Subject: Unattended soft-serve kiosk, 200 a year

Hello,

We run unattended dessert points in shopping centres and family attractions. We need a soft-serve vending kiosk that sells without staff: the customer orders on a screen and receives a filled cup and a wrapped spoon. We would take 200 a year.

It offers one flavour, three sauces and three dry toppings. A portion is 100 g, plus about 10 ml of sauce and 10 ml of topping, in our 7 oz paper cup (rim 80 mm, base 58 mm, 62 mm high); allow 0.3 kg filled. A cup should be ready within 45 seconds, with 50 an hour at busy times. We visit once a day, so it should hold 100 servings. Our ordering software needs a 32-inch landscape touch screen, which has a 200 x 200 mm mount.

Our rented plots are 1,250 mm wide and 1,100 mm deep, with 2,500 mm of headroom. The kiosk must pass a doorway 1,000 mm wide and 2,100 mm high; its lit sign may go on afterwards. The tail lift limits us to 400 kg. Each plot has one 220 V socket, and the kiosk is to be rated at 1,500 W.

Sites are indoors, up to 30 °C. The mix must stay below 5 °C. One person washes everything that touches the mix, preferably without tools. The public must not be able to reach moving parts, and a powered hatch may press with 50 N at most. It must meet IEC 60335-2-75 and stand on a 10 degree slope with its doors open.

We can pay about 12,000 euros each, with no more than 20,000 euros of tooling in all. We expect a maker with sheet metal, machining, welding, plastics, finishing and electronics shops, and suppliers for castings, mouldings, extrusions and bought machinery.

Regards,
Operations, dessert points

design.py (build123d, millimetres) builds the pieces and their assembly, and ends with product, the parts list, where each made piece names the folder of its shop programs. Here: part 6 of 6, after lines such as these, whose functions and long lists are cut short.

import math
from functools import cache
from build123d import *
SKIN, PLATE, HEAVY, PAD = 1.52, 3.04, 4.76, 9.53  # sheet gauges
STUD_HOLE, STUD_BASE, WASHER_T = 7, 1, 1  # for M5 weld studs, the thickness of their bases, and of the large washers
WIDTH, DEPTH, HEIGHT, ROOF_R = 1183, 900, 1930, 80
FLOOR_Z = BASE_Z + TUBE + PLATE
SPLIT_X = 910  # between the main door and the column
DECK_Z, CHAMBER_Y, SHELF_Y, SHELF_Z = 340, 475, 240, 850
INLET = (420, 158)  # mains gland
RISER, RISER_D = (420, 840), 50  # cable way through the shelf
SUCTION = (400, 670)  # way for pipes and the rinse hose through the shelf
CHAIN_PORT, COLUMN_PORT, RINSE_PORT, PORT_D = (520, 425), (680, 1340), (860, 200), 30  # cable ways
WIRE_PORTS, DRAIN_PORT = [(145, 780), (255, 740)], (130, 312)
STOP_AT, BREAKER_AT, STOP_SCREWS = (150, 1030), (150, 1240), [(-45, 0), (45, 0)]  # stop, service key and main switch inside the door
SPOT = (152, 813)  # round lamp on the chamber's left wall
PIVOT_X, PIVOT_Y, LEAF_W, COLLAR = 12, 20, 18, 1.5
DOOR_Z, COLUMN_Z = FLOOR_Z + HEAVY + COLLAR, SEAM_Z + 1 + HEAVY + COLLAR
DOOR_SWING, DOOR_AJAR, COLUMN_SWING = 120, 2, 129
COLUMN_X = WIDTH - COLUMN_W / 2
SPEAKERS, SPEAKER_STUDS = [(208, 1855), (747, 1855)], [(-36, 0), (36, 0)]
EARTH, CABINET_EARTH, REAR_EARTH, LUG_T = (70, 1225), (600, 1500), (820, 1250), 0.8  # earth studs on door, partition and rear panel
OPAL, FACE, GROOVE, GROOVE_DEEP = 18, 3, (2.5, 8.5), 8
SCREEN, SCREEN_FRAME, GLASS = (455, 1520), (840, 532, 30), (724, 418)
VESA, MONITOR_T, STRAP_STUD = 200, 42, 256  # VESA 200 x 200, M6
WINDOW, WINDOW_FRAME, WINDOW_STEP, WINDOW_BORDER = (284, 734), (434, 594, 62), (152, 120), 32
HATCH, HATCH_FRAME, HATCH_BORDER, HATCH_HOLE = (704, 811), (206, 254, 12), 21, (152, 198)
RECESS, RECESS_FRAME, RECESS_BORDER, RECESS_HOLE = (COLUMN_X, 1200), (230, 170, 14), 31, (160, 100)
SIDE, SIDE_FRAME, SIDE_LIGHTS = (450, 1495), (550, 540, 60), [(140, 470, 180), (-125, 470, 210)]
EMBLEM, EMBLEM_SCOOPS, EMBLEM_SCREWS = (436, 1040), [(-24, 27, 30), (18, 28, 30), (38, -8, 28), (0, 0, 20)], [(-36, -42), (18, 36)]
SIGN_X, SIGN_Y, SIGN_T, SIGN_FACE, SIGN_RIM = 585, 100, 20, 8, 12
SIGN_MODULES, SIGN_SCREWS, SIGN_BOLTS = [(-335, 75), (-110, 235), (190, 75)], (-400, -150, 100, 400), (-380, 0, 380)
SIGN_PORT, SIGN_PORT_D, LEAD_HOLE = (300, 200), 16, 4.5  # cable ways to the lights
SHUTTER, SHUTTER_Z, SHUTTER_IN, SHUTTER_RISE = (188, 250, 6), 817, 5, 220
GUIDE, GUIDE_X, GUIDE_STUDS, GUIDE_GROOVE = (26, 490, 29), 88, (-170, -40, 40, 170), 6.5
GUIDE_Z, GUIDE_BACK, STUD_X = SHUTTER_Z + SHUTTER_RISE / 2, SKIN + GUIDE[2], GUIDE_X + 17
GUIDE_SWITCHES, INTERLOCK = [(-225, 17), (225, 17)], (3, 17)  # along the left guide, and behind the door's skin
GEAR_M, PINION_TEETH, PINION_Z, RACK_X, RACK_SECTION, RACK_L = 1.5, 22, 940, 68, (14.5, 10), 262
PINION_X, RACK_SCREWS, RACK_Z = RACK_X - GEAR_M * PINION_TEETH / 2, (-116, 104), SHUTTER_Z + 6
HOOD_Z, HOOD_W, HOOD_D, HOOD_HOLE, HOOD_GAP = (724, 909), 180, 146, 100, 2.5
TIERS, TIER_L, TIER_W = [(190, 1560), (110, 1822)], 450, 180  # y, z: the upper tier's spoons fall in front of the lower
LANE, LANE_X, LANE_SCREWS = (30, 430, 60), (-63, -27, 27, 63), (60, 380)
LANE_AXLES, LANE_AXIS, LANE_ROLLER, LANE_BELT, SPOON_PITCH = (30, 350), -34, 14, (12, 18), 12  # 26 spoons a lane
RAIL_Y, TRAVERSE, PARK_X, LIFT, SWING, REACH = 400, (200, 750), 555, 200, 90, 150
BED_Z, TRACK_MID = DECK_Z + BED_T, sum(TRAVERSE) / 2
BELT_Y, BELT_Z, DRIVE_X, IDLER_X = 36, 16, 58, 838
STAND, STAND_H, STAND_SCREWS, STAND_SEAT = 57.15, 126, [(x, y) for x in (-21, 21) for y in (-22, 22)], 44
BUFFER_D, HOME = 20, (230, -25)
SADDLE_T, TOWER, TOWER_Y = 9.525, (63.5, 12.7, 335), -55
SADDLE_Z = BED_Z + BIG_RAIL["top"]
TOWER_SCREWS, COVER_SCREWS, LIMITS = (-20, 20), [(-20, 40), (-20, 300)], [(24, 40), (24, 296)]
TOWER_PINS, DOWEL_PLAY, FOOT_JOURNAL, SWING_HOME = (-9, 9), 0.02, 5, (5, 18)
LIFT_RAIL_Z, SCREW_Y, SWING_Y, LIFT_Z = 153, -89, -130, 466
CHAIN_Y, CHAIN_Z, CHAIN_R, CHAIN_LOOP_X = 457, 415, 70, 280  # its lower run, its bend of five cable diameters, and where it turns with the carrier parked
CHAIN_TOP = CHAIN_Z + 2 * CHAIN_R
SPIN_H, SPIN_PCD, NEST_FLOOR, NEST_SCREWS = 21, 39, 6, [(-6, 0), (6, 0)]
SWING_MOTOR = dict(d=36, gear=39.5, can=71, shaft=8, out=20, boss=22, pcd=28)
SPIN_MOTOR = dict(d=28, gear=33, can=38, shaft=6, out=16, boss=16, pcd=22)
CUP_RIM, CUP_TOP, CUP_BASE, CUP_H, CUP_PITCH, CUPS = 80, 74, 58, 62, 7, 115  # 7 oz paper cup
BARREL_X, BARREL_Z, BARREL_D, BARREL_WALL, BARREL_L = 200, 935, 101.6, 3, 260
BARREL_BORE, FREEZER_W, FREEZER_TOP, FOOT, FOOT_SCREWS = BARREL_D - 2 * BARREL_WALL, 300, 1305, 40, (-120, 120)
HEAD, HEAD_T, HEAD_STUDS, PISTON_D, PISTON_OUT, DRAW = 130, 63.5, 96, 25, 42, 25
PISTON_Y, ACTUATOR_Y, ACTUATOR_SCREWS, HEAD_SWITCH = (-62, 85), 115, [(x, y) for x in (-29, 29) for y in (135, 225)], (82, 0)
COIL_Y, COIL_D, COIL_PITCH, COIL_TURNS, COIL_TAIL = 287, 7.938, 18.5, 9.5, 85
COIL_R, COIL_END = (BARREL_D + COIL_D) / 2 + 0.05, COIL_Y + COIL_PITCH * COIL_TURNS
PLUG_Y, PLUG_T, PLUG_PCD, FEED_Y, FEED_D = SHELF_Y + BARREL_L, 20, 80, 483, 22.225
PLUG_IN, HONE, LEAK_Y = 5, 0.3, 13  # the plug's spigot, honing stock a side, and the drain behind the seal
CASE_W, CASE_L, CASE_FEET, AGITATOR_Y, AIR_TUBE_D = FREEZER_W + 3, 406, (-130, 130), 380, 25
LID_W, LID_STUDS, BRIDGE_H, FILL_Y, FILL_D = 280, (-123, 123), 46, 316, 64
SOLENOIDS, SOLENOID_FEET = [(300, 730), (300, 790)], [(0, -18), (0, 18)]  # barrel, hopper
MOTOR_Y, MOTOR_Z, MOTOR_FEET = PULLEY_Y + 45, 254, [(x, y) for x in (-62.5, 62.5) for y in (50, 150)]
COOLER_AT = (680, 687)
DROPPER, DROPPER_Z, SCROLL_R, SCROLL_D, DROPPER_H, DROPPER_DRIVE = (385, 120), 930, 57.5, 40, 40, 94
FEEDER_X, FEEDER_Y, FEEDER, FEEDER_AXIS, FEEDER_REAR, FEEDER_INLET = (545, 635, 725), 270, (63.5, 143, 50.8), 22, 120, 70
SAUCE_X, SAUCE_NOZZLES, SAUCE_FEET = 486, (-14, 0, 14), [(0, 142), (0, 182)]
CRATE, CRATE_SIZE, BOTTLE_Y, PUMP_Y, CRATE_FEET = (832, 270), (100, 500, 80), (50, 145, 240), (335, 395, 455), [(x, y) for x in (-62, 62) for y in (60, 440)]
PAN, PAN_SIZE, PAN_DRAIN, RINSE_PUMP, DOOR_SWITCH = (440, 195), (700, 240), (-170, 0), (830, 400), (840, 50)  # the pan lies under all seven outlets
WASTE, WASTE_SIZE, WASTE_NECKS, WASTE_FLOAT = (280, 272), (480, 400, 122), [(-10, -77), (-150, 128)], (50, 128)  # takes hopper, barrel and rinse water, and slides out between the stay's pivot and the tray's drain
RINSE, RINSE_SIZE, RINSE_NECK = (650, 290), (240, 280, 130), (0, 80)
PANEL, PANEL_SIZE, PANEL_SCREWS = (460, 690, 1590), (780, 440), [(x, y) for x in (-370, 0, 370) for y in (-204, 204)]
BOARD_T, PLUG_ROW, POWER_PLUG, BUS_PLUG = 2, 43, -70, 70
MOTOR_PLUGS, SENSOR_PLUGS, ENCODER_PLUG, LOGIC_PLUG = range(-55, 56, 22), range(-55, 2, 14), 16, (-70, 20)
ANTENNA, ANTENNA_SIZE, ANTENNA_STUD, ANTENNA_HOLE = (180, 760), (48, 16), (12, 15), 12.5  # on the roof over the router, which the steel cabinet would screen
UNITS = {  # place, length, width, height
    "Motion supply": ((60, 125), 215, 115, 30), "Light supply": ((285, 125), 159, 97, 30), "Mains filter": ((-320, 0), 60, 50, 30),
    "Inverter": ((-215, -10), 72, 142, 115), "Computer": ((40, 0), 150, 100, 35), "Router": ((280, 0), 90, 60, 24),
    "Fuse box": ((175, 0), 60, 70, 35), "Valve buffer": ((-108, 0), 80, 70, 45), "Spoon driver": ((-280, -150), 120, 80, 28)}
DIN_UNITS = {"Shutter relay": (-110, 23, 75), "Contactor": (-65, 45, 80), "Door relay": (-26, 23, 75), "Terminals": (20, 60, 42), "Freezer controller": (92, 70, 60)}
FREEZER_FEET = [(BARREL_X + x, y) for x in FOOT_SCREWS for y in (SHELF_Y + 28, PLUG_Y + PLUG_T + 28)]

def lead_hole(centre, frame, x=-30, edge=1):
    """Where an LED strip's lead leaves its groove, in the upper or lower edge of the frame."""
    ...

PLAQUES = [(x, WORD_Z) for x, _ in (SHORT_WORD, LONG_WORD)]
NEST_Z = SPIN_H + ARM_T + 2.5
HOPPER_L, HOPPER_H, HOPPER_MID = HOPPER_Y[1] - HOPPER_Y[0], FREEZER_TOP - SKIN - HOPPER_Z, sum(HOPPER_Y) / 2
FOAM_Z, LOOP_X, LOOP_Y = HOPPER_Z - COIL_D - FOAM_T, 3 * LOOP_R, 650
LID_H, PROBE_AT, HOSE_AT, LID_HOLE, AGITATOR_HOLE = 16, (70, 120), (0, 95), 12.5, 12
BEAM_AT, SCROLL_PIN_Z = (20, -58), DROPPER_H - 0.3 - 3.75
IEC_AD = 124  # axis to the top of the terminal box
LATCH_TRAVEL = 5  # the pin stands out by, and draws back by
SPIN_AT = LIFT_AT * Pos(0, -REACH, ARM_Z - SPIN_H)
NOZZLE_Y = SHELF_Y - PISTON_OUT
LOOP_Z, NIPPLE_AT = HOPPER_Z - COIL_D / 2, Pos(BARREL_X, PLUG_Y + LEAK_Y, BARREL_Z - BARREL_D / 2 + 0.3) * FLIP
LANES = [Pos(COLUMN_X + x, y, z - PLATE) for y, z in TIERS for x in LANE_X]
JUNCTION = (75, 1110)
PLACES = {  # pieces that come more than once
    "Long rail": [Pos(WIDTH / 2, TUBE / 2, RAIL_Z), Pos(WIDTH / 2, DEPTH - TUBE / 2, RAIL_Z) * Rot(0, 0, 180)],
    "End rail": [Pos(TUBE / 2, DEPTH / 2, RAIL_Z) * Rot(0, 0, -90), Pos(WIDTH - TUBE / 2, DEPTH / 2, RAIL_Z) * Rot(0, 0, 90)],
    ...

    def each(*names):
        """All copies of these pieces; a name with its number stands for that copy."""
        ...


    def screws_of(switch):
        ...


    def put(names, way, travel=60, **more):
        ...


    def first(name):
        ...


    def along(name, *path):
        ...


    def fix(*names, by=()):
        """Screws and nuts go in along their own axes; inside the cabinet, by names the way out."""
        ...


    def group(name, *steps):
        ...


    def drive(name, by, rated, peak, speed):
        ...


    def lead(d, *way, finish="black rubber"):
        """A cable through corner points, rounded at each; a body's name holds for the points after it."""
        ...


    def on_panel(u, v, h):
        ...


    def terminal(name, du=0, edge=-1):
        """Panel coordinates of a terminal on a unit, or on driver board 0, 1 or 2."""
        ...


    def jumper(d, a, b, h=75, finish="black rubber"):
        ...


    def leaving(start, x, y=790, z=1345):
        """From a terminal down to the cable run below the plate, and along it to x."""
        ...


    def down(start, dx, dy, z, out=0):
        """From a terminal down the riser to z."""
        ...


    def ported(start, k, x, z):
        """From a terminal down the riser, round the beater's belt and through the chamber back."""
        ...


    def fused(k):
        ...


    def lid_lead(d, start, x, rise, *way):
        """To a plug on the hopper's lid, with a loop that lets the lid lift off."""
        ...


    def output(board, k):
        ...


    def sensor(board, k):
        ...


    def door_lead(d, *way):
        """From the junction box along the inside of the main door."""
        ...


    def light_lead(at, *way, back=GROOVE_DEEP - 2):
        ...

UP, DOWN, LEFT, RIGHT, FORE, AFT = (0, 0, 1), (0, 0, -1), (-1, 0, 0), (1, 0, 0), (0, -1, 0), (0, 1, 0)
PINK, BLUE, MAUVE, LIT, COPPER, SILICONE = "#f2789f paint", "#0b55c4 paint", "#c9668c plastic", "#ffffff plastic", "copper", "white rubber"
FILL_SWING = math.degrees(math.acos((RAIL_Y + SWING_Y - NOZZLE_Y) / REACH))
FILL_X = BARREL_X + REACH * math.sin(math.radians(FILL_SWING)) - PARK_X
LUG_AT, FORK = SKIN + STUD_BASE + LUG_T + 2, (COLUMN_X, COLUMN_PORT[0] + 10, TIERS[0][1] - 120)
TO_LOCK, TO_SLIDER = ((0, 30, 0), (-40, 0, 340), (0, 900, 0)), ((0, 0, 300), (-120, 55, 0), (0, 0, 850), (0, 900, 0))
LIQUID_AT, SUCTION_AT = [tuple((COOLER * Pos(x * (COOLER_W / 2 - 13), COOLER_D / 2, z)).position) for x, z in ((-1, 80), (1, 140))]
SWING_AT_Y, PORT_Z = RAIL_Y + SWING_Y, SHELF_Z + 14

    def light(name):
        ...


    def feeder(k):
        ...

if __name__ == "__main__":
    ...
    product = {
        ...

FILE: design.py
        "drives": [
            drive("traverse", ("Traverse motor", "Traverse motor shaft"), 60, 100, 250), drive("lift", ("Lift motor", "Lead screw"), 100, 250, 80),
            drive("swing", ("Swing motor", "Swing motor shaft"), 2, 3, 90), drive("spin", ("Spin motor", "Spin motor shaft"), 0.2, 0.6, 360),
            drive("draw", ("Actuator", "Actuator rod"), 300, 300, 20), drive("beater", ("Beater motor", "Beater motor shaft"), 27, 40, 1120),
            *[drive(name, (f"Gearmotor-{k + 1}", f"Gearmotor shaft-{k + 1}"), 1, 1.8, 180) for k, name in enumerate(("feeder 1", "feeder 2", "feeder 3", "agitator", "dropper"))],
            *[drive(f"spoon {k + 1}", (f"Spoon lane-{k + 1}", f"Spoon roller-{k + 1}"), 0.3, 0.8, 150) for k in range(len(LANES))],
            drive("shutter", ("Shutter motor", "Shutter motor shaft"), 28, 30, 100)],  # the limiter in the door junction keeps the shutter from pinching
        "tools": [{"on": "Cup nest-1", "at": list((SPIN_AT * Pos(0, 0, NEST_Z + NEST_FLOOR + CUP_H / 2)).position), "payload_kg": 0.3}],
        # Mains, 220 V, 1500 W, 10.8 A if the limit on the beater fails: gland > 16 A breaker inside the door > filter > terminals > both supplies (1.6 A), inverter (5.8 A in, 2.6 A to the beater), freezer controller and contactor (condensing unit, 3.3 A).
        # The freezer controller reads the barrel and hopper probes. It opens each zone's solenoid valve at that zone's set point (-6 C, +3 C), and works the contactor's 230 V coil while either is open.
        # While the condensing unit runs, the computer slows the beater to hold the inverter to 390 W, so the whole kiosk stays within 1500 W.
        # 24 V, 14.6 A: motion supply > door relay > the motor rails of the three driver boards (a 10 A fuse each), the spoon driver (2 A, in the fuse box) and the valve buffer. Board 1 is fed through the shutter relay, so the carrier has no power unless the shutter is shut.
        # Door switch and stop button open the door relay, which also takes the inverter's torque off; cooling stays on. The service key beside the stop button bridges the door switch for a wash-out or a test serving.
        # The head switch answers only to the coded magnet on the head. It is wired into the inverter's torque-off loop behind the door relay's contact, so the beater can't turn with the head off, even with the service key.
        # When its 24 V goes, the valve buffer shuts the draw valve from its capacitor (45 J of 144).
        # 24 V through the fuse box: the boards' logic and sensors (1 A each; they keep their counts with the door open).
        # 12 V, 12.5 A: light supply > fuse box > computer (3 A fuse), router (1 A), door junction (10 A; there the monitor 5 A, each light 2 A), and each lamp, strip and sign module (2 A).
        # A board's bridges 1 to 4 are limited to 1.64 A, 5 and 6 to 1 A; its sensor plugs are fed through a 0.5 A resettable fuse.
        # Board 1: traverse (two bridges), lift (two), swing (1 A), spin (0.35 A); inputs traverse home, lift low and high, swing home, and the swing's encoder on its 5 V plug. All but the traverse's are cores of the cable in the chain.
        # Board 2: three feeders (0.6 A), three sauce pumps (0.35 A); inputs cup beam and waste level, which stops sales and rinsing.
        # Board 3: draw actuator (1.5 A, through the valve buffer), rinse pump (1.3 A), agitator (0.6 A), shutter (0.3 A), dropper (0.6 A); inputs shutter shut and open, hand beam.
        # RS-485 links the computer, the boards, the spoon driver, the inverter and the freezer controller. The boards' other plugs are spare.
        # The router's SMA sockets take the twin coaxial lead of the antenna on the roof.
        "cables": [
            lead(10, (INLET[0], DEPTH + 120, INLET[1]), (INLET[0], RISER[1] + 12, INLET[1]), (INLET[0], RISER[1] + 12, 1225), (858, RISER[1] + 12, 1225), (858, BREAKER_AT[0] + 34, 1225)),
            lead(9, *leaving(terminal("Mains filter", -10), 858, 770, 1275), (858, BREAKER_AT[0] + 34, 1275)), jumper(8, terminal("Mains filter", 10), terminal("Terminals", -20), 140),
            jumper(5, terminal("Terminals", 20), terminal("Motion supply", -80), 100), jumper(5, terminal("Terminals", 20, 1), terminal("Light supply", -50), 105),
            jumper(7, terminal("Terminals", -5), terminal("Inverter", -15), 140), jumper(6, terminal("Terminals", -20, 1), terminal("Contactor", 0, 1), 105),
            jumper(4, terminal("Terminals", 5, 1), terminal("Freezer controller", -20, 1)), jumper(4, terminal("Freezer controller", 0, 1), terminal("Contactor", 14, 1), 115),
            jumper(6, terminal("Motion supply", -50), terminal("Door relay", 0, 1), 120, "red rubber"), jumper(3, terminal("Door relay", 8, 1), terminal("Inverter", 5), 128),
            jumper(5, terminal("Door relay", -8, 1), terminal("Shutter relay", 0, 1), 125, "red rubber"), jumper(5, terminal("Shutter relay", 6), terminal(0, POWER_PLUG, 0), 135, "red rubber"),
            *[jumper(5, terminal("Door relay", 6 * k - 6), terminal(k, POWER_PLUG, 0), 135, "red rubber") for k in (1, 2)],
            jumper(5, terminal("Door relay", -5), terminal("Valve buffer", -20), 130, "red rubber"), jumper(4, output(2, 0), terminal("Valve buffer"), 85),
            jumper(6, terminal("Light supply", -30), fused(10), 70), jumper(5, terminal("Motion supply", 60), fused(0), 65, "red rubber"),
            *[jumper(3, fused(1), terminal(k, LOGIC_PLUG[0], LOGIC_PLUG[1] / PLUG_ROW), 55, "red rubber") for k in range(3)],
            jumper(5, terminal("Door relay", 3), fused(2), 110, "red rubber"), jumper(4, fused(2), terminal("Spoon driver", -40), 95, "red rubber"),
            jumper(4, fused(3), terminal("Computer", 50)), jumper(4, fused(9), terminal("Router", 20)), jumper(5, terminal("Computer", 30), terminal("Router", -20), 65, "grey rubber"),
            *[jumper(4, a, b, h, "grey rubber") for a, b, h in ((terminal("Computer", -20), terminal(0, BUS_PLUG, 0.2), 60), *[(terminal(k, BUS_PLUG, -0.2), terminal(k + 1, BUS_PLUG, 0.2), 45) for k in (0, 1)],
                                                                (terminal("Computer", -40), terminal("Inverter", 20), 135), (terminal("Computer", -60), terminal("Freezer controller", 20), 80), (terminal("Inverter", 26), terminal("Spoon driver", 40), 135))],
            lead(5, (ANTENNA[0], PANEL[1] + PLATE + UNITS["Router"][3] / 2, PANEL[2] + UNITS["Router"][2] / 2), (ANTENNA[0], PANEL[1] + PLATE + UNITS["Router"][3] / 2, 1650), (*ANTENNA, 1650), (*ANTENNA, HEIGHT - ANTENNA_STUD[1])),
            lead(8, *down(terminal("Inverter"), -12, 4, 480), (BARREL_X, 700, 480), (BARREL_X, 700, MOTOR_Z + IEC_AD)),
            lead(8, *down(terminal("Contactor"), 12, 4, 520), (542, COOLER_AT[1], 520), (542, COOLER_AT[1], FLOOR_Z + PAD + 194)),
            *[lead(3, *down(plug, 0, -10, 1100)) for plug in [output(0, k) for k in range(2, 6)] + [sensor(0, k) for k in (1, 2, 3)] + [terminal(0, ENCODER_PLUG, 1)]],
            lead(14, (RISER[0], RISER[1] - 10, 1100), (RISER[0], RISER[1] - 10, 500), *[(CHAIN_PORT[0] + 14, y, z) for y, z in ((620, 500), (560, CHAIN_PORT[1]), (CHAIN_Y, CHAIN_PORT[1]))],
                 (CHAIN_LOOP_X, CHAIN_Y, CHAIN_Z), (CHAIN_LOOP_X, CHAIN_Y, CHAIN_TOP), "traverse", (PARK_X - 20, CHAIN_Y, CHAIN_TOP), finish="black plastic"),

            lead(5, "traverse", (PARK_X - 15, CHAIN_Y, CHAIN_TOP - 6), (PARK_X - 15, 385, CHAIN_TOP + 10), (PARK_X - 15, 385, 775), (PARK_X - 15, RAIL_Y + SCREW_Y + 21, 775)),
            *[lead(3, "traverse", (PARK_X + 5, CHAIN_Y, CHAIN_TOP - 7), (PARK_X + 50, 400, CHAIN_TOP), (PARK_X + 50, 292, z), (PARK_X + 30.5, 292, z), (PARK_X + 30.5, 320, z), (PARK_X + 28, RAIL_Y + TOWER_Y - 8, z)) for z in (SADDLE_Z + SADDLE_T + y for _, y in LIMITS)],
            lead(6, "traverse", (PARK_X - 5, CHAIN_Y, CHAIN_TOP - 6), (PARK_X - 60, 410, CHAIN_TOP + 10), (PARK_X - 60, 345, 620), (PARK_X - 60, 315, 620), "lift", (PARK_X - 60, SWING_AT_Y + 10, 385), (PARK_X - 18, SWING_AT_Y, 375)),
            lead(4, "lift", (PARK_X, SWING_AT_Y - SWING_MOTOR["d"] / 2, 390), (PARK_X, SWING_AT_Y - 45, 390), (PARK_X, SWING_AT_Y - 65, 355), "swing", (PARK_X, SWING_AT_Y - 100, 355), (PARK_X, SWING_AT_Y - 100, 425),
                 (PARK_X, SWING_AT_Y - REACH + SPIN_MOTOR["d"] / 2, 425)),  # hangs in a loop, with slack for the arm's swing to each side
            lead(3, "lift", (PARK_X - 56, SWING_AT_Y + 10, 395), (PARK_X - 31, SWING_AT_Y + SWING_HOME[0], 430), (PARK_X - 31, SWING_AT_Y + SWING_HOME[0], LIFT_Z + SWING_HOME[1] - 14)),
            *[lead(4, *down(output(0, k), -13, -8, 1100)) for k in (0, 1)],
            lead(6, (RISER[0] - 13, RISER[1] - 8, 1100), (RISER[0] - 13, RISER[1] - 8, 765), (342, 800, 765), (342, 532, 765), (WIRE_PORTS[0][0] + 6, 532, WIRE_PORTS[0][1] - 4), (WIRE_PORTS[0][0] + 6, RAIL_Y + BELT_Y, WIRE_PORTS[0][1] - 4),
                 (DRIVE_X, RAIL_Y + BELT_Y, 640), (DRIVE_X, RAIL_Y + BELT_Y, BED_Z + STAND_H + 56)),
            lead(3, *ported(sensor(0, 0), 1, WIRE_PORTS[1][0] - 6, WIRE_PORTS[1][1]), (105, 455, 600), (105, 350, 420), (105, 350, BED_Z + 4), (HOME[0], 350, BED_Z + 4), (HOME[0], RAIL_Y + HOME[1] - 5, BED_Z + 4)),
            # dispensers and freezer
            *[lead(4, *leaving(output(1, k), x), (x, FEEDER_Y + FEEDER_REAR + 19.5, 1345), (x, FEEDER_Y + FEEDER_REAR + 19.5, SHELF_Z + FEEDER_AXIS + 95)) for k, x in enumerate(FEEDER_X)],
            *[lead(4, *leaving(output(1, 3 + k), CRATE[0] + 8 * k - 8, 810), (CRATE[0] + 8 * k - 8, 810, 865), (CRATE[0] + 8 * k - 8, CRATE[1] + y, 865), (CRATE[0] + 8 * k - 8, CRATE[1] + y, SHELF_Z + CRATE_SIZE[2] - 45)) for k, y in enumerate(PUMP_Y)],
            lead(3, *leaving(sensor(1, 0), 470), (470, 330, 1345), (470, 225, 890), *[(DROPPER[0] + BEAM_AT[0] + x, 241, DROPPER_Z + BEAM_AT[1]) for x in (45, 14)]),
            lead(3, *leaving(terminal("Inverter", 12), 372), (372, 225, 1345), (BARREL_X + HEAD_SWITCH[0], 225, 1200), (BARREL_X + HEAD_SWITCH[0], SHELF_Y - 4, 1000), (BARREL_X + HEAD_SWITCH[0], SHELF_Y - 4, BARREL_Z + 14)),
            lead(5, *leaving(terminal("Valve buffer", 20), 362), (362, 210, 1345), (BARREL_X, 210, 1260), (BARREL_X, 210, BARREL_Z + ACTUATOR_Y + 130)),
            lead(4, *leaving(output(2, 4), 515), (515, DROPPER[1] + DROPPER_DRIVE, 1345), (515, DROPPER[1] + DROPPER_DRIVE, 989.5), (DROPPER[0] + 95, DROPPER[1] + DROPPER_DRIVE, 989.5)),
            lid_lead(4, output(2, 2), BARREL_X, 1540, *[(BARREL_X, AGITATOR_Y + y, FREEZER_TOP + LID_H + BRIDGE_H + 16.5) for y in (125, 95)]),
            lid_lead(3, terminal("Freezer controller"), BARREL_X + PROBE_AT[0], 1520, (BARREL_X + PROBE_AT[0], HOPPER_MID + PROBE_AT[1], FREEZER_TOP + LID_H + 12)),
            lead(3, *leaving(terminal("Freezer controller", -15), 346), (346, 720, 1079), (346, COIL_Y - 20, 1079), (346, COIL_Y - 20, BARREL_Z), (BARREL_X + BARREL_D / 2, COIL_Y - 20, BARREL_Z)),
            *[lead(5, *leaving(terminal("Freezer controller", 10 + 20 * k), x - 12 + 12 * k), (x, y, 1200), (x, y, SHELF_Z + 68)) for k, (x, y) in enumerate(SOLENOIDS)],
            lead(3, *ported(sensor(1, 2), 3, DRAIN_PORT[0] + 7, DRAIN_PORT[1]), *[(WASTE[0] + WASTE_FLOAT[0], WASTE[1] + WASTE_FLOAT[1], z) for z in (DRAIN_PORT[1], FLOOR_Z + WASTE_SIZE[2] + 12)]),
            lead(3, *leaving(sensor(2, 2), 680), (680, GUIDE_BACK + 60, 1345), (HATCH[0], GUIDE_BACK + 60, 1000), (HATCH[0], GUIDE_BACK + 60, HOOD_Z[1] + PLATE + 8)),
            # the spoon lanes' harness, with a branch to each
            lead(7, *leaving(terminal("Spoon driver"), 880, 775, COLUMN_PORT[1] - 7), (880, COLUMN_PORT[0], COLUMN_PORT[1] - 7), (COLUMN_X, COLUMN_PORT[0], COLUMN_PORT[1] - 7), FORK),
            *[lead(3, FORK, (COLUMN_X + x, FORK[1], z - 40), (COLUMN_X + x, y + LANE[1], z - 40)) for y, z in TIERS for x in LANE_X],
            lead(5, *down(output(2, 1), -6, 4, 470), (RINSE_PORT[0] - 6, 560, 470), (RINSE_PORT[0] - 6, 497, 470), (RINSE_PORT[0] - 6, 497, RINSE_PORT[1]), (RINSE_PORT[0] - 6, 455, RINSE_PORT[1]), (RINSE_PUMP[0], 440, 190), (RINSE_PUMP[0], 430, FLOOR_Z + 47)),
            lead(3, *down(terminal("Door relay", 9), 5, 4, 485, 22), (RINSE_PORT[0] + 7, 560, 485), (RINSE_PORT[0] + 7, 492, 485), (RINSE_PORT[0] + 7, 492, RINSE_PORT[1]), (RINSE_PORT[0] + 7, 440, RINSE_PORT[1]), (885, 100, FLOOR_Z + 4), (DOOR_SWITCH[0], 90, FLOOR_Z + 4), (DOOR_SWITCH[0], DOOR_SWITCH[1] + 5, FLOOR_Z + 4)),
            lead(5, *leaving(terminal("Door relay", -9), 885, 855, 1320), (885, 230, 1320), (885, 230, STOP_AT[1]), (885, STOP_AT[0] + 34, STOP_AT[1])),
            # lights in the cabinet and the sign
            lead(3, *ported(fused(4), 2, WIRE_PORTS[1][0] + 6, WIRE_PORTS[1][1]), (280, 400, 843), (280, 358, 843)),
            lead(3, *ported(fused(4), 0, WIRE_PORTS[0][0] - 5, WIRE_PORTS[0][1] + 3), (SKIN + 4, 440, SPOT[1]), (SKIN + 4, SPOT[0] + 16, SPOT[1])),
            *[lead(3, *leaving(fused(5 + k), 880, 800), (880, COLUMN_PORT[0] + 6 * k - 6, COLUMN_PORT[1] + 3), (945, COLUMN_PORT[0] + 6 * k - 6, COLUMN_PORT[1] + 3), *way) for k, way in enumerate((
                [(945, 660, 1880), (COLUMN_X - 20, 200, 1900), (COLUMN_X - 20, 83, HEIGHT - SKIN - 4)],
                [(1155, 660, 1755), (1155, SIDE[0] - 30, lead_hole(SIDE, SIDE_FRAME)[1]), (WIDTH + GROOVE_DEEP - 2, *lead_hole(SIDE, SIDE_FRAME))],
                [(1155, 640, 1420), (1155, 120, 1420), (1150, 90, 1220), "column door", (COLUMN_X + 85, 30, lead_hole(RECESS, RECESS_FRAME)[1]), (COLUMN_X + 85, 2 - GROOVE_DEEP, lead_hole(RECESS, RECESS_FRAME)[1])]))],
            *[lead(3, on_panel(*fused(8)), on_panel(*fused(8)[:2], 130), (285 - 8 * k, 825, 1880), (SIGN_PORT[0] + 3.5 * k - 3.5, SIGN_PORT[1], 1880), (SIGN_PORT[0] + 3.5 * k - 3.5, SIGN_PORT[1], 1965),
                   (SIGN_X + x, SIGN_Y + 55, HEIGHT + y), (SIGN_X + x, SIGN_Y + GROOVE_DEEP, HEIGHT + y)) for k, (x, y) in enumerate(SIGN_MODULES)],
            # door loom, earth strap, and the leads on the door
            *[lead(d, *leaving(start, 20 + 7 * k, 790 + 12 * k), (20 + 7 * k, 190, 1345), (30 + 7 * k, 150, 1000), "door", (JUNCTION[0] - 15 + 12 * k, 80, JUNCTION[1] - 25), (JUNCTION[0] - 15 + 12 * k, SKIN + 26, JUNCTION[1] - 25))
              for k, (d, start) in enumerate(((7, output(2, 3)), (6, fused(9)), (7, terminal("Computer", 10))))],
            *[lead(3, *leaving(start, 24)) for start in (sensor(2, 0), sensor(2, 1), terminal("Shutter relay", -6))],
            lead(3, *leaving(terminal("Terminals", 8), 12, 872, 1330), (12, 160, 1330), (30, 120, 1130), "door", (EARTH[0], 50, EARTH[1] - 60), (EARTH[0], LUG_AT, EARTH[1] - 50), (EARTH[0], LUG_AT, EARTH[1] - 20), finish="green rubber"),
            lead(3, *leaving(terminal("Terminals", 14), 893, 845, 1352), (893, CABINET_EARTH[0], 1352), (SPLIT_X - LUG_AT, CABINET_EARTH[0], CABINET_EARTH[1] - 70), (SPLIT_X - LUG_AT, CABINET_EARTH[0], CABINET_EARTH[1] - 20), finish="green rubber"),
            lead(3, *leaving(terminal("Terminals", 26), 770, 865, 1330), (780, 865, 1150), *[(REAR_EARTH[0], DEPTH - LUG_T - 2, REAR_EARTH[1] - z) for z in (70, 20)], finish="green rubber"),
            door_lead(7, (150, 62, 1240), (220, 75, 1400), (220, SKIN + MONITOR_T, 1400)),
            *[door_lead(3, (45, 40, 1260), (45, 40, 1810), (x, 39, 1810), (x, 39, z), (x, SKIN + STUD_BASE + 26, z)) for x, z in SPEAKERS],
            light_lead(lead_hole(SCREEN, SCREEN_FRAME), (55, 30, 1260), (55, 30, 1805), (400, 30, 1805)), light_lead(lead_hole(WINDOW, WINDOW_FRAME), (200, 30, 1070)), light_lead(EMBLEM, (380, 30, 1100), back=2),
            light_lead(lead_hole(HATCH, HATCH_FRAME, edge=-1), (540, 25, 1120), (540, 25, 655), (640, 25, 655)), *[light_lead(at, (40, 25, 1030), (40, 25, 385), (at[0] - 30, 25, 385), back=2) for at in PLAQUES],
            door_lead(4, (560, 48, 1130), (610, 50, PINION_Z), (HATCH[0] + PINION_X - 95, 50, PINION_Z)),
            door_lead(3, (560, 44, 1150), (HATCH[0] - GUIDE_X + 4, 44, 1010), (HATCH[0] - GUIDE_X + 4, SKIN + INTERLOCK[1], 990), (HATCH[0] - GUIDE_X + 4, SKIN + INTERLOCK[1], GUIDE_Z + INTERLOCK[0] + 14)),
            *[door_lead(3, (545, 42, 1140), (545, 50, GUIDE_Z + y), (HATCH[0] - GUIDE_X + 4, 50, GUIDE_Z + y), (HATCH[0] - GUIDE_X + 4, SKIN + back + 5, GUIDE_Z + y)) for y, back in GUIDE_SWITCHES],
            lead(6.4, LIQUID_AT, (400, *LIQUID_AT[1:]), (400, LIQUID_AT[1], 680), (SUCTION[0] - 8, SUCTION[1] + 6, 720), (SUCTION[0] - 8, SUCTION[1] + 6, 925), (380, SOLENOIDS[1][1], 925), *[(x, SOLENOIDS[1][1], PORT_Z) for x in (380, SOLENOIDS[1][0] + 35)], finish=COPPER),
            lead(6.4, (385, SOLENOIDS[0][1], 925), *[(x, SOLENOIDS[0][1], PORT_Z) for x in (385, SOLENOIDS[0][0] + 35)], finish=COPPER),
            lead(6.4, *[(SOLENOIDS[0][0] - x, SOLENOIDS[0][1], PORT_Z) for x in (35, 75)], (225, SOLENOIDS[0][1], 1048), (340, 705, 1048), (340, COIL_END, 1048), *[(x, COIL_END, BARREL_Z + COIL_R) for x in (340, BARREL_X + COIL_TAIL + 34)], finish=COPPER),
            lead(6.4, *[(SOLENOIDS[1][0] - x, SOLENOIDS[1][1], PORT_Z) for x in (35, 75)], (225, SOLENOIDS[1][1], LOOP_Z), *[(BARREL_X + LOOP_X, LOOP_Y + y, LOOP_Z) for y in (95, 34)], finish=COPPER),
            lead(8, *[(x, COIL_Y, BARREL_Z - COIL_R) for x in (BARREL_X + COIL_TAIL, 335)], (335, COIL_Y, 1066), (335, 695, 1066), (SUCTION[0] + 6, SUCTION[1] + 6, 1066), (SUCTION[0] + 6, SUCTION[1] + 6, FLOOR_Z + PAD + 190), (390, 800, SUCTION_AT[2]),
                 (390, *SUCTION_AT[1:]), SUCTION_AT, finish=COPPER),
            lead(8, *[(BARREL_X - LOOP_X, LOOP_Y + y, LOOP_Z) for y in (110, 165)], (BARREL_X - LOOP_X, LOOP_Y + 165, 990), (340, LOOP_Y + 165, 990), (SUCTION[0] + 6, SUCTION[1] + 6, 990), finish=COPPER),
            *[lead(8, (CRATE[0], CRATE[1] + a, SHELF_Z + 321), (CRATE[0], CRATE[1] + a, SHELF_Z + 365 + 12 * k), (CRATE[0] + 8, CRATE[1] + b, SHELF_Z + 365 + 12 * k), (CRATE[0] + 8, CRATE[1] + b, SHELF_Z + 104), finish=SILICONE) for k, (a, b) in enumerate(zip(BOTTLE_Y[::-1], PUMP_Y))],
            *[lead(8, (CRATE[0] - 8, CRATE[1] + y, SHELF_Z + 104), (CRATE[0] - 8, CRATE[1] + y, 1040), (SAUCE_X + x, CRATE[1] + y, 1050), (SAUCE_X + x, DROPPER[1], 1050), (SAUCE_X + x, DROPPER[1], SHELF_Z + HEAVY + 16), finish=SILICONE) for x, y in zip(SAUCE_NOZZLES[::-1], PUMP_Y)],
            lead(8, *[(BARREL_X, PLUG_Y + LEAK_Y, z) for z in (NIPPLE_AT.position.Z - 17, 790)], (DRAIN_PORT[0] - 4, PLUG_Y + LEAK_Y, 600), (DRAIN_PORT[0] - 4, PLUG_Y + LEAK_Y, DRAIN_PORT[1]),
                 *[(DRAIN_PORT[0] - 4, WASTE[1] + WASTE_NECKS[1][1], z) for z in (DRAIN_PORT[1], 260)], finish=SILICONE),
            lead(8, *[(RINSE[0], RINSE[1] + RINSE_NECK[1], z) for z in (FLOOR_Z + 20, 318)], (RINSE_PUMP[0], 320, 318), (RINSE_PUMP[0], 290, FLOOR_Z + 25), (RINSE_PUMP[0], RINSE_PUMP[1] - 60, FLOOR_Z + 25), finish=SILICONE),
            lead(8, (RINSE_PUMP[0], 355, FLOOR_Z + 50), (RINSE_PUMP[0], 355, 250), (RINSE_PORT[0], 420, RINSE_PORT[1] + 7), (RINSE_PORT[0], 500, RINSE_PORT[1] + 7), (RINSE_PORT[0], 500, 600), (SUCTION[0] + 2, SUCTION[1] - 10, 700), (SUCTION[0] + 2, SUCTION[1] - 10, 1300),
                 (350, 600, 1480), *[(BARREL_X + HOSE_AT[0], HOPPER_MID + HOSE_AT[1], z) for z in (1480, FREEZER_TOP + LID_H + 26)], finish=SILICONE)],
        "order": [
            # the welded cabinet; the clinch nuts are pressed in while the sheets are loose
            *[group(name.lower(), first(name), fix(*nuts)) for name, *nuts in (("Floor", "Floor nut"), ("Deck", "Deck nut"), ("Shelf", "Shelf nut", "Valve nut"), ("Back wall", "Back nut"))],
            *[group(f"bearer {k + 1}", first(f"Panel bearer-{k + 1}"), fix(*each("Bearer nut")[k::2])) for k in (0, 1)],
            first("Long rail-1"), put("End rail-1", LEFT), put("End rail-2", RIGHT), put("Cross rail", UP), put("Long rail-2", AFT), put("Castor pad", DOWN), put("@floor", UP), put("Motor pad, Cooler pad", UP),
            put("Left wall", UP), put("Chamber back", UP), along("@deck", (0, -3, 0), (60, 0, 0)), put("Chain trough", FORE), put("@shelf", RIGHT), put("@bearer 1", RIGHT), put("@bearer 2", RIGHT), put("Partition", RIGHT), along("Earth stud-2, Breaker stud", (-20, 0, 0), (0, -700, 0)), put("Mullion", FORE), put("Spoon tier, Spoon chute", RIGHT),
            put("Right wall", RIGHT), put("Column front", FORE), put("Header", UP), put("Roof", UP, 120), put("@back wall", AFT), put("Hinge leaf", FORE), along("Column leaf", (-26, 0, 0), (0, -120, 0)), put("Hinge pin", UP, 15),
            put("Castor body, Castor wheel", DOWN), *fix("Castor screw"), put("Door bumper, Door seal", FORE), put(", ".join(each("Grommet")[:5]), FORE, 20), put("Grommet-6", LEFT, 20), put("Riser grommet, Sign grommet", UP, 20), along("Lead grommet-8", (-40, 0, 0), (0, -600, 0)),
            *[along(f"Earth {name}-2", (-60, 0, 0), (0, -700, 0)) for name in ("washer", "lug", "nut")], put("Lamp bar", DOWN, 20), along("Wall lamp", (40, 0, 0), (0, -200, 0)),
            put("Antenna", UP, 20), put("Antenna nut", DOWN, 20), put("Gland", AFT), put("Gland nut", FORE, 20), put("Latch body, Latch plunger", LEFT), *fix("Latch nut", by=((40, 0, 0), (0, -120, 0))), put("Door switch", UP, 20), *fix(*screws_of("Door switch")),
            # the spoon column
            along("Side pane", (-2.5, 0, 0), (0, 0, 70), (-22, 0, 0), (0, -750, 0)), *light("Side"), *fix("Side screw", by=((-45, 0, 0), (0, 0, 15), (0, -750, 0))),
            *[along(f"Spoon lane-{k}, Spoon belt-{k}, Spoon roller-{k}", (0, 0, -70 if k > 4 else -30), (0, -700, 0)) for k in range(8, 0, -1)], *fix("Lane screw", by=((0, 0, 13), (0, -650, 0))),
            put("Blanking plate", FORE), *fix("Blank screw"),
            # the machine bay
            along("Condenser, Condenser fan, Compressor, Cooler pipes", (-40, 0, 80), (0, 500, 0)),
            *fix("Cooler screw-1", "Cooler screw-2", by=((0, 0, 20), (0, -22, 0), (0, 0, 330), (-30, 0, 0), (0, 500, 0))), *fix("Cooler screw-3", "Cooler screw-4", by=((0, 0, 20), (0, 22, 0), (0, 0, 330), (-30, 0, 0), (0, 100, 0))),
            group("beater motor", first("Beater motor, Beater motor cowl, Beater motor shaft"), put("Motor pulley", FORE), put("Motor washer", FORE), fix("Motor pulley screw")),
            *fix("Motor bolt"), *fix("Pad nut", "Jack nut", by=((0, 0, 80), (0, 400, 0))), along("@beater motor", (0, 0, 60), (0, 400, 0)),
            *[along(f"Motor nut-{k + 1}", (0, 0, 10.5), (math.copysign(40, x), 0, 0), (0, 0, 40), (0, 400, 0)) for k, (x, _) in enumerate(MOTOR_FEET)],
            along("Rinse pump", (0, 0, 30), (0, -500, 0)), *fix("Rinse pump screw"),
            # the freezer
            group("spindle", first("Spindle housing"), put("Spindle outer ring-2, Spindle inner ring-2", FORE, 80), put("Bearing spacer, Spindle spacer", FORE), put("Spindle outer ring-1, Spindle inner ring-1", FORE), put("Beater spindle", FORE, 130), put("Pulley spacer", AFT), put("Key", LEFT)),
            group("hopper", first("Hopper trough"), put("Hopper end-1", FORE), put("Hopper end-2", AFT), put("Hopper loop", DOWN)), group("air tube", first("Air tube"), put("Air ring", DOWN)),
            group("freezer", first("Freezer front"), put("Barrel", AFT), put("Evaporator", AFT, 260), put("Barrel plug", AFT), put("Feed tube", UP), put("@hopper", UP, 200), put("Freezer case", UP), put("Lid stud", UP),
                  put("Expansion valve-1", RIGHT), put("Expansion valve-2, Pressure regulator", AFT), put("Drain nipple", DOWN), fix("Head stud"), fix("Stud nut-1", "Stud nut-2", by=((0, 14, 0), (-130, 0, 0))), fix("Stud nut-3", "Stud nut-4", by=((0, 14, 0), (130, 0, 0))),
                  fix("Housing pin"), put("Freezer back", AFT), {"put": ["Freezer foam-1"], "in_place": "poured"}, put("@spindle", AFT), fix("Housing screw"), put("Beater pulley", AFT), put("Pulley washer", AFT), fix("Pulley screw"),
                  put("Head switch", FORE), fix(*screws_of("Head switch")), put("Case side-1", LEFT), put("Case side-2", RIGHT), fix("Case side screw"), put("@air tube", UP, 220)),
            along("@freezer", (0, 0, 70), (30, 0, 0), (0, -800, 0)), *fix(*each("Case screw")[:4]),
            *[step for k, (_, y) in enumerate(FREEZER_FEET) for step in fix(f"Freezer screw-{k + 1}", by=((0, 0, -70), (0, math.copysign(450, y - CHAMBER_Y), 0)))], {"put": ["Beater belt-1"], "in_place": "threaded"},
            along("Belt guard", (0, 0, 5), (0, 300, 0)), *fix(*each("Case screw")[4:]), along("Solenoid valve", (0, 0, 10), (0, 250, 0)), *fix("Valve screw", by=((0, 0, 18), (50, 0, 0), (0, 300, 0))),
            group("beater", first("Beater shaft"), put("Beater spider-1", FORE, 130), put("Beater spider-2", AFT, 130), put("Beater spider-3", AFT), put("Barrel seal", AFT), put("Beater pusher", FORE, 110),
                  [put(f"Scraper blade-{k + 1}", Plane(at).x_dir, 40) for k, at in enumerate(PLACES["Scraper blade"])]), put("@beater", FORE, 400),
            group("piston", first("Draw piston"), put("Piston ring", DOWN), put("Nose ring", DOWN)), group("nozzle", first("Star nozzle"), put("Nozzle ring", UP)),
            group("head", first("Dispensing head"), put("Door magnet-2", RIGHT), fix(*each("Switch screw")[-2:]), put("Head ring", AFT), put("@nozzle", DOWN), fix("Nozzle screw"), put("@piston", UP, 150)),
            put("@head", FORE, 300), put("Star knob", FORE, 200), along("Actuator, Actuator rod", (0, 0, 25), (0, -300, 0)), *fix("Actuator screw"), put("Draw pin", FORE, 200),
            group("agitator drive", first("Agitator bridge"), put("Gearmotor-4, Gearmotor shaft-4", UP), fix("Agitator screw"), put("Agitator coupling", DOWN), fix("Agitator set screw-1")),
            group("lid", first("Hopper lid"), put("Agitator seal", UP, 20), put("Agitator", DOWN), put("@agitator drive", UP), fix("Agitator set screw-2"), put("Fill cap, Spray nozzle", UP), put("Probe", UP, 190)),
            along("@lid", (0, 0, 220), (0, -750, 0)), *fix("Lid nut"),
            # the carrier
            group("traverse drive", first("Drive stand"), put("Drive outer ring-1, Drive inner ring-1", UP, 100), put("Drive outer ring-2, Drive inner ring-2", UP, 100), put("Drive shaft", UP, 130), put("Drive pulley", DOWN), fix("Drive set screw"),
                  put("Drive coupling", UP), put("Traverse motor, Traverse motor shaft", UP), fix("Traverse motor screw", "Coupling screw")),
            group("swing hub", first("Swing hub"), put("Swing outer ring-2, Swing inner ring-2", DOWN), put("Swing outer ring-1, Swing inner ring-1", DOWN)),
            group("spin spindle", first("Spin spindle"), put("Spin outer ring, Spin inner ring", DOWN)),
            group("spin drive", first("Spin housing"), put("Spin motor, Spin motor shaft", DOWN), fix("Spin motor screw"), put("@spin spindle", UP), fix("Spin set screw")),
            group("arm", first("Arm"), put("@spin drive", DOWN), fix("Spin housing screw"), put("Spin seal", UP), put("Cup nest", UP), fix("Nest screw")),
            group("lift block", first("Lift block"), fix("Swing stop"), put("Lift plate", AFT), fix("Block screw"), put("Swing switch", LEFT), fix(*screws_of("Swing switch"))), group("post", first("Tower"), fix("Tower pin")),
            group("tower", first("Saddle"), put("Foot outer ring, Foot inner ring", UP), put("Belt block", DOWN), fix("Hanger screw"), put("@post", UP), fix("Tower screw-1", "Tower screw-2"), put("Lift rail", FORE), fix("Lift rail screw"), put("Lift carriage", UP, 300),
                  put("Lift switch", FORE), fix(*screws_of("Lift switch")), put("@lift block", FORE), fix("Carriage screw"), put("Swing motor, Swing motor shaft", DOWN), fix("Swing motor screw"), put("@swing hub", UP), fix("Swing set screw"),
                  put("Bearing cap", UP), fix("Bearing cap screw"), put("Lead nut", UP), fix("Lead nut screw"), put("@arm", UP), fix("Arm screw"), put("Tower cap", UP), fix("Tower screw-3", "Tower screw-4"), put("Lift motor, Lead screw", UP, 360), fix("Lift motor screw"),
                  put("Tower cover", AFT), put("Chain anchor", AFT), fix("Cover screw")),
            group("carrier", first("Track bed"), put("Track rail", UP), fix("Track screw"), put("Track carriage", RIGHT, 450), put("Track buffer", UP), put("Home switch", UP), fix(*screws_of("Home switch")), put("@traverse drive", UP), fix("Stand screw"),
                  put("Idler slide", UP), fix("Slide screw"), put("Idler sleeve, Idler pulley", UP), fix("Idler screw"), put("@tower", UP), fix("Saddle screw"), {"put": ["Traverse belt-1"], "in_place": "threaded"}, along("Belt plate", (0, 6, 0), (70, 0, 0), (0, 0, 80)), fix("Belt screw")),
            along("Drip pan", (0, 0, 60), (0, -350, 0)), along("Drip grate", (0, 0, 10), (0, -350, 0)), along("@carrier", (0, -60, 5), (0, -480, 0)), *fix("Bed screw", by=((0, 0, 70), (0, -520, 0))),
            group("waste", first("Waste can"), put("Float switch", UP)), put("@waste", FORE, 480), put("Rinse can", FORE, 450),
            *[along(name, (0, 0, 20), (0, -120, 0)) for name in ("Stay shim", "Door stay", "Stay bush")], *fix("Stay screw", "Stay nut"),
            # the dispensers
            group("sauce crate", first("Sauce crate"), put("Sauce pump", UP), fix("Pump screw")), along("@sauce crate", (0, 0, 20), (-40, 0, 0), (0, -850, 0)), *fix("Crate screw", by=((0, 0, 130), (-40, 0, 0), (0, -800, 0))),
            *[along(f"Sauce bottle-{k}", (0, 0, 100), (0, -650, 0)) for k in (3, 2, 1)], *feeder(1), *feeder(2), *feeder(3),
            group("sauce arm", first("Sauce arm"), put("Sauce nozzle", UP)), put("@sauce arm", FORE, 360), *fix("Sauce arm screw"),
            group("dropper top", first("Dropper top"), fix("Socket nut"), put("Gearmotor-5, Gearmotor shaft-5", UP), fix("Dropper motor screw"), put("Dropper pulley", DOWN), fix("Dropper set screw"), put("Tube socket", UP), fix("Socket screw")),
            *[group(f"scroll {k}", first(f"Cup scroll-{k}"), put(f"Scroll pulley-{k}", UP), fix(f"Scroll pin-{k}")) for k in (1, 2, 3, 4)],
            group("dropper", first("Dropper bracket"), put("Cup beam", FORE), fix(*screws_of("Cup beam")), [put(f"@scroll {k}", UP) for k in (1, 2, 3, 4)], put("Dropper post", UP), put("Roller post, Belt roller", UP),
                  {"put": ["Dropper belt-1"], "in_place": "threaded"}, put("@dropper top", UP), fix("Post screw")),
            put("@dropper", FORE, 360), *fix("Dropper screw"), along("Tube steady", (0, 20, 0), (0, 0, -80), (0, -300, 0)), *fix("Steady screw"),
            along("Cup tube, Cup stack", (0, 0, 135), (150, 0, 0), (0, 0, -105), (0, -300, 0)), along("Cup", (0, 0, 40), (0, -220, 0)),
            group("hood", first("Pickup hood"), put("Hood roof", UP), put("Hood floor", DOWN), put("Hand beam", UP), fix(*screws_of("Hand beam"))), along("@hood", (-35, 0, 0), (0, -220, 0)), *fix("Hood screw", by=((-50, 0, 0), (0, -200, 0))),
            # the electrics
            group("electrics", first("Electrical plate"), put("Standoff", FORE), fix("Unit nut"), put("Driver board", AFT), fix("Board screw"), put(", ".join([*UNITS, "Din rail"]), AFT), fix("Unit screw"), put(", ".join(DIN_UNITS), AFT)),
            along("@electrics", (0, 14, 0), (0, 0, -20), (0, 250, 0)), *fix("Panel screw"), along("Stop button", (-60, 0, 0), (0, -250, 0)), *fix("Station screw", by=((-110, 0, 0), (0, -250, 0))),
            along("Breaker", (-60, 0, 0), (0, -250, 0)), *fix("Breaker nut", by=((-110, 0, 0), (0, -250, 0))),
            # the doors, the back and the sign
            group("flap", first("Spoon flap"), put("Flap hinge, Flap leaf", AFT)),
            group("column door", first("Column door"), put("Door corner-2", UP), put("Hinge lug-3, Hinge lug-4", AFT), put("Latch tab", AFT), put("Pane stud", AFT), put("@flap", AFT), put("Lead grommet-7", AFT), along("Rack pane", (0, 20, 0), (10, 0, 0), (0, 60, 0)), put("Pane washer", AFT), fix("Pane nut"), light("Recess"), fix("Recess screw")),
            {**along("@column door", (0, 0, 12), (0, -100, 0)), "aside": {"Latch plunger-1": [-LATCH_TRAVEL, 0, 0]}},
            group("shutter", first("Shutter"), put("Shutter rack", AFT), fix("Rack screw"), put("Shutter guide-1", RIGHT), put("Shutter guide-2", LEFT), put("Shutter switch, Shutter interlock", RIGHT),
                  fix("Shutter switch screw"), put("Shutter magnet", AFT)),
            group("shutter drive", first("Shutter bridge"), put("Shutter motor, Shutter motor shaft", AFT), fix("Shutter motor screw"), put("Shutter pinion", FORE), fix("Pinion set screw")),
            group("screen", first("Monitor"), put("Screen strap", AFT), fix("Monitor screw")),
            *[group(name, first(name), put(f"Door LED-{k + 1}", AFT)) for k, name in enumerate(("Cone light", "Short plaque", "Long plaque"))],
            group("door", first("Main door"), put("Door stile", AFT), put("Door corner-1", UP), along("Hinge lug-1", (0, 0, 10), (50, 0, 0), (0, 60, 0)), put("Hinge lug-2", AFT), put("Door sweep", DOWN), put("Door stud, Guide stud, Earth stud-1", AFT), [put(f"Earth {name}-1", AFT) for name in ("washer", "lug", "nut")],
                  put(", ".join(each("Lead grommet")[:6]), AFT), light("Screen"), light("Hatch"), [put(f"@{name}", FORE) for name in ("Cone light", "Short plaque", "Long plaque")], fix("Light screw"),
                  light("Window"), put("Window pane", AFT), put("Window washer", AFT), fix("Window screw"), put("@screen", AFT, 80), put("Speaker", AFT), put("Door junction, Door magnet-1", AFT),
                  put("@shutter", AFT), put("@shutter drive", AFT), put("Door washer", AFT), fix("Door nut"), put("Lock case, Lock barrel", FORE, 70), put("Lock nut", AFT)),
            {**along("@door", (0, 0, 12), (0, -250, 0)), "turn": {"at": [PIVOT_X, PIVOT_Y, DOOR_Z], "axis": list(DOWN), "angle": DOOR_AJAR}},
            *[along(name, *TO_LOCK) for name in ("Cam shim", "Lock cam", "Cam washer", "Cam screw")], along("Stay slider", *TO_SLIDER), along("Slider screw", *TO_SLIDER),
            group("rear panel", first("Rear panel"), fix("Earth screw"), [put(f"Earth {name}-3", FORE) for name in ("washer", "lug", "nut")]), put("@rear panel", AFT), *fix("Rear screw"),
            group("filter", first("Filter panel"), put("Air filter", FORE), fix("Filter screw")), put("@filter", AFT), *fix("Filter panel screw"),
            group("sign", first("Sign board"), put("Sign LED", FORE), put("Sign left face, Sign cone face, Sign right face", FORE), put("Sign foot", AFT), fix("Sign screw")), put("@sign", UP), *fix("Sign foot screw")],
        "show": [
            {"move": {"lock": 90}, "seconds": 0.2}, {"move": {"door": 115}, "seconds": 0.7},
            {"move": {"traverse": DROPPER[0] - PARK_X, "lift": LIFT}, "seconds": 0.6}, {"move": {"dropper": 360}, "seconds": 0.4},
            {"move": {"traverse": FILL_X, "swing": -FILL_SWING}, "seconds": 0.6},
            {"move": {"draw": DRAW, "beater": 360}, "seconds": 0.3}, {"move": {"spin": 720, "lift": 130, "beater": 1440, "agitator": 360}, "seconds": 1, "steady": True}, {"move": {"draw": 0}, "seconds": 0.2},
            {"move": {"traverse": SAUCE_X - PARK_X, "swing": 0}, "seconds": 0.5}, {"move": {"spin": 1080}, "seconds": 0.3},
            {"move": {"traverse": FEEDER_X[1] - REACH - PARK_X, "swing": SWING}, "seconds": 0.4}, {"move": {"spin": 1440, "feeder 2": 720}, "seconds": 0.5},
            {"move": {"lift": 40}, "seconds": 0.2}, {"move": {"traverse": HATCH[0] - PARK_X, "swing": 0}, "seconds": 0.5},
            {"move": {"door": 0}, "seconds": 0.6}, {"move": {"lock": 0, "lift": LIFT}, "seconds": 0.4}, {"move": {"shutter": SHUTTER_RISE, "spoon 1": math.degrees(SPOON_PITCH / LANE_ROLLER)}, "seconds": 0.5}],
        "spec": {"size": [None, None, 2265], "grams": 300000, "volts": 220, "watts": 1500,
                 "flows": [{"of": "ice cream mix", "bar": 0.5, "in": [BARREL_X, FEED_Y, BARREL_Z + 100], "out": [BARREL_X, NOZZLE_Y, BARREL_Z - HEAD / 2], "open": {"draw": DRAW}, "shut": {"draw": 0}, "bore": 8}]}}
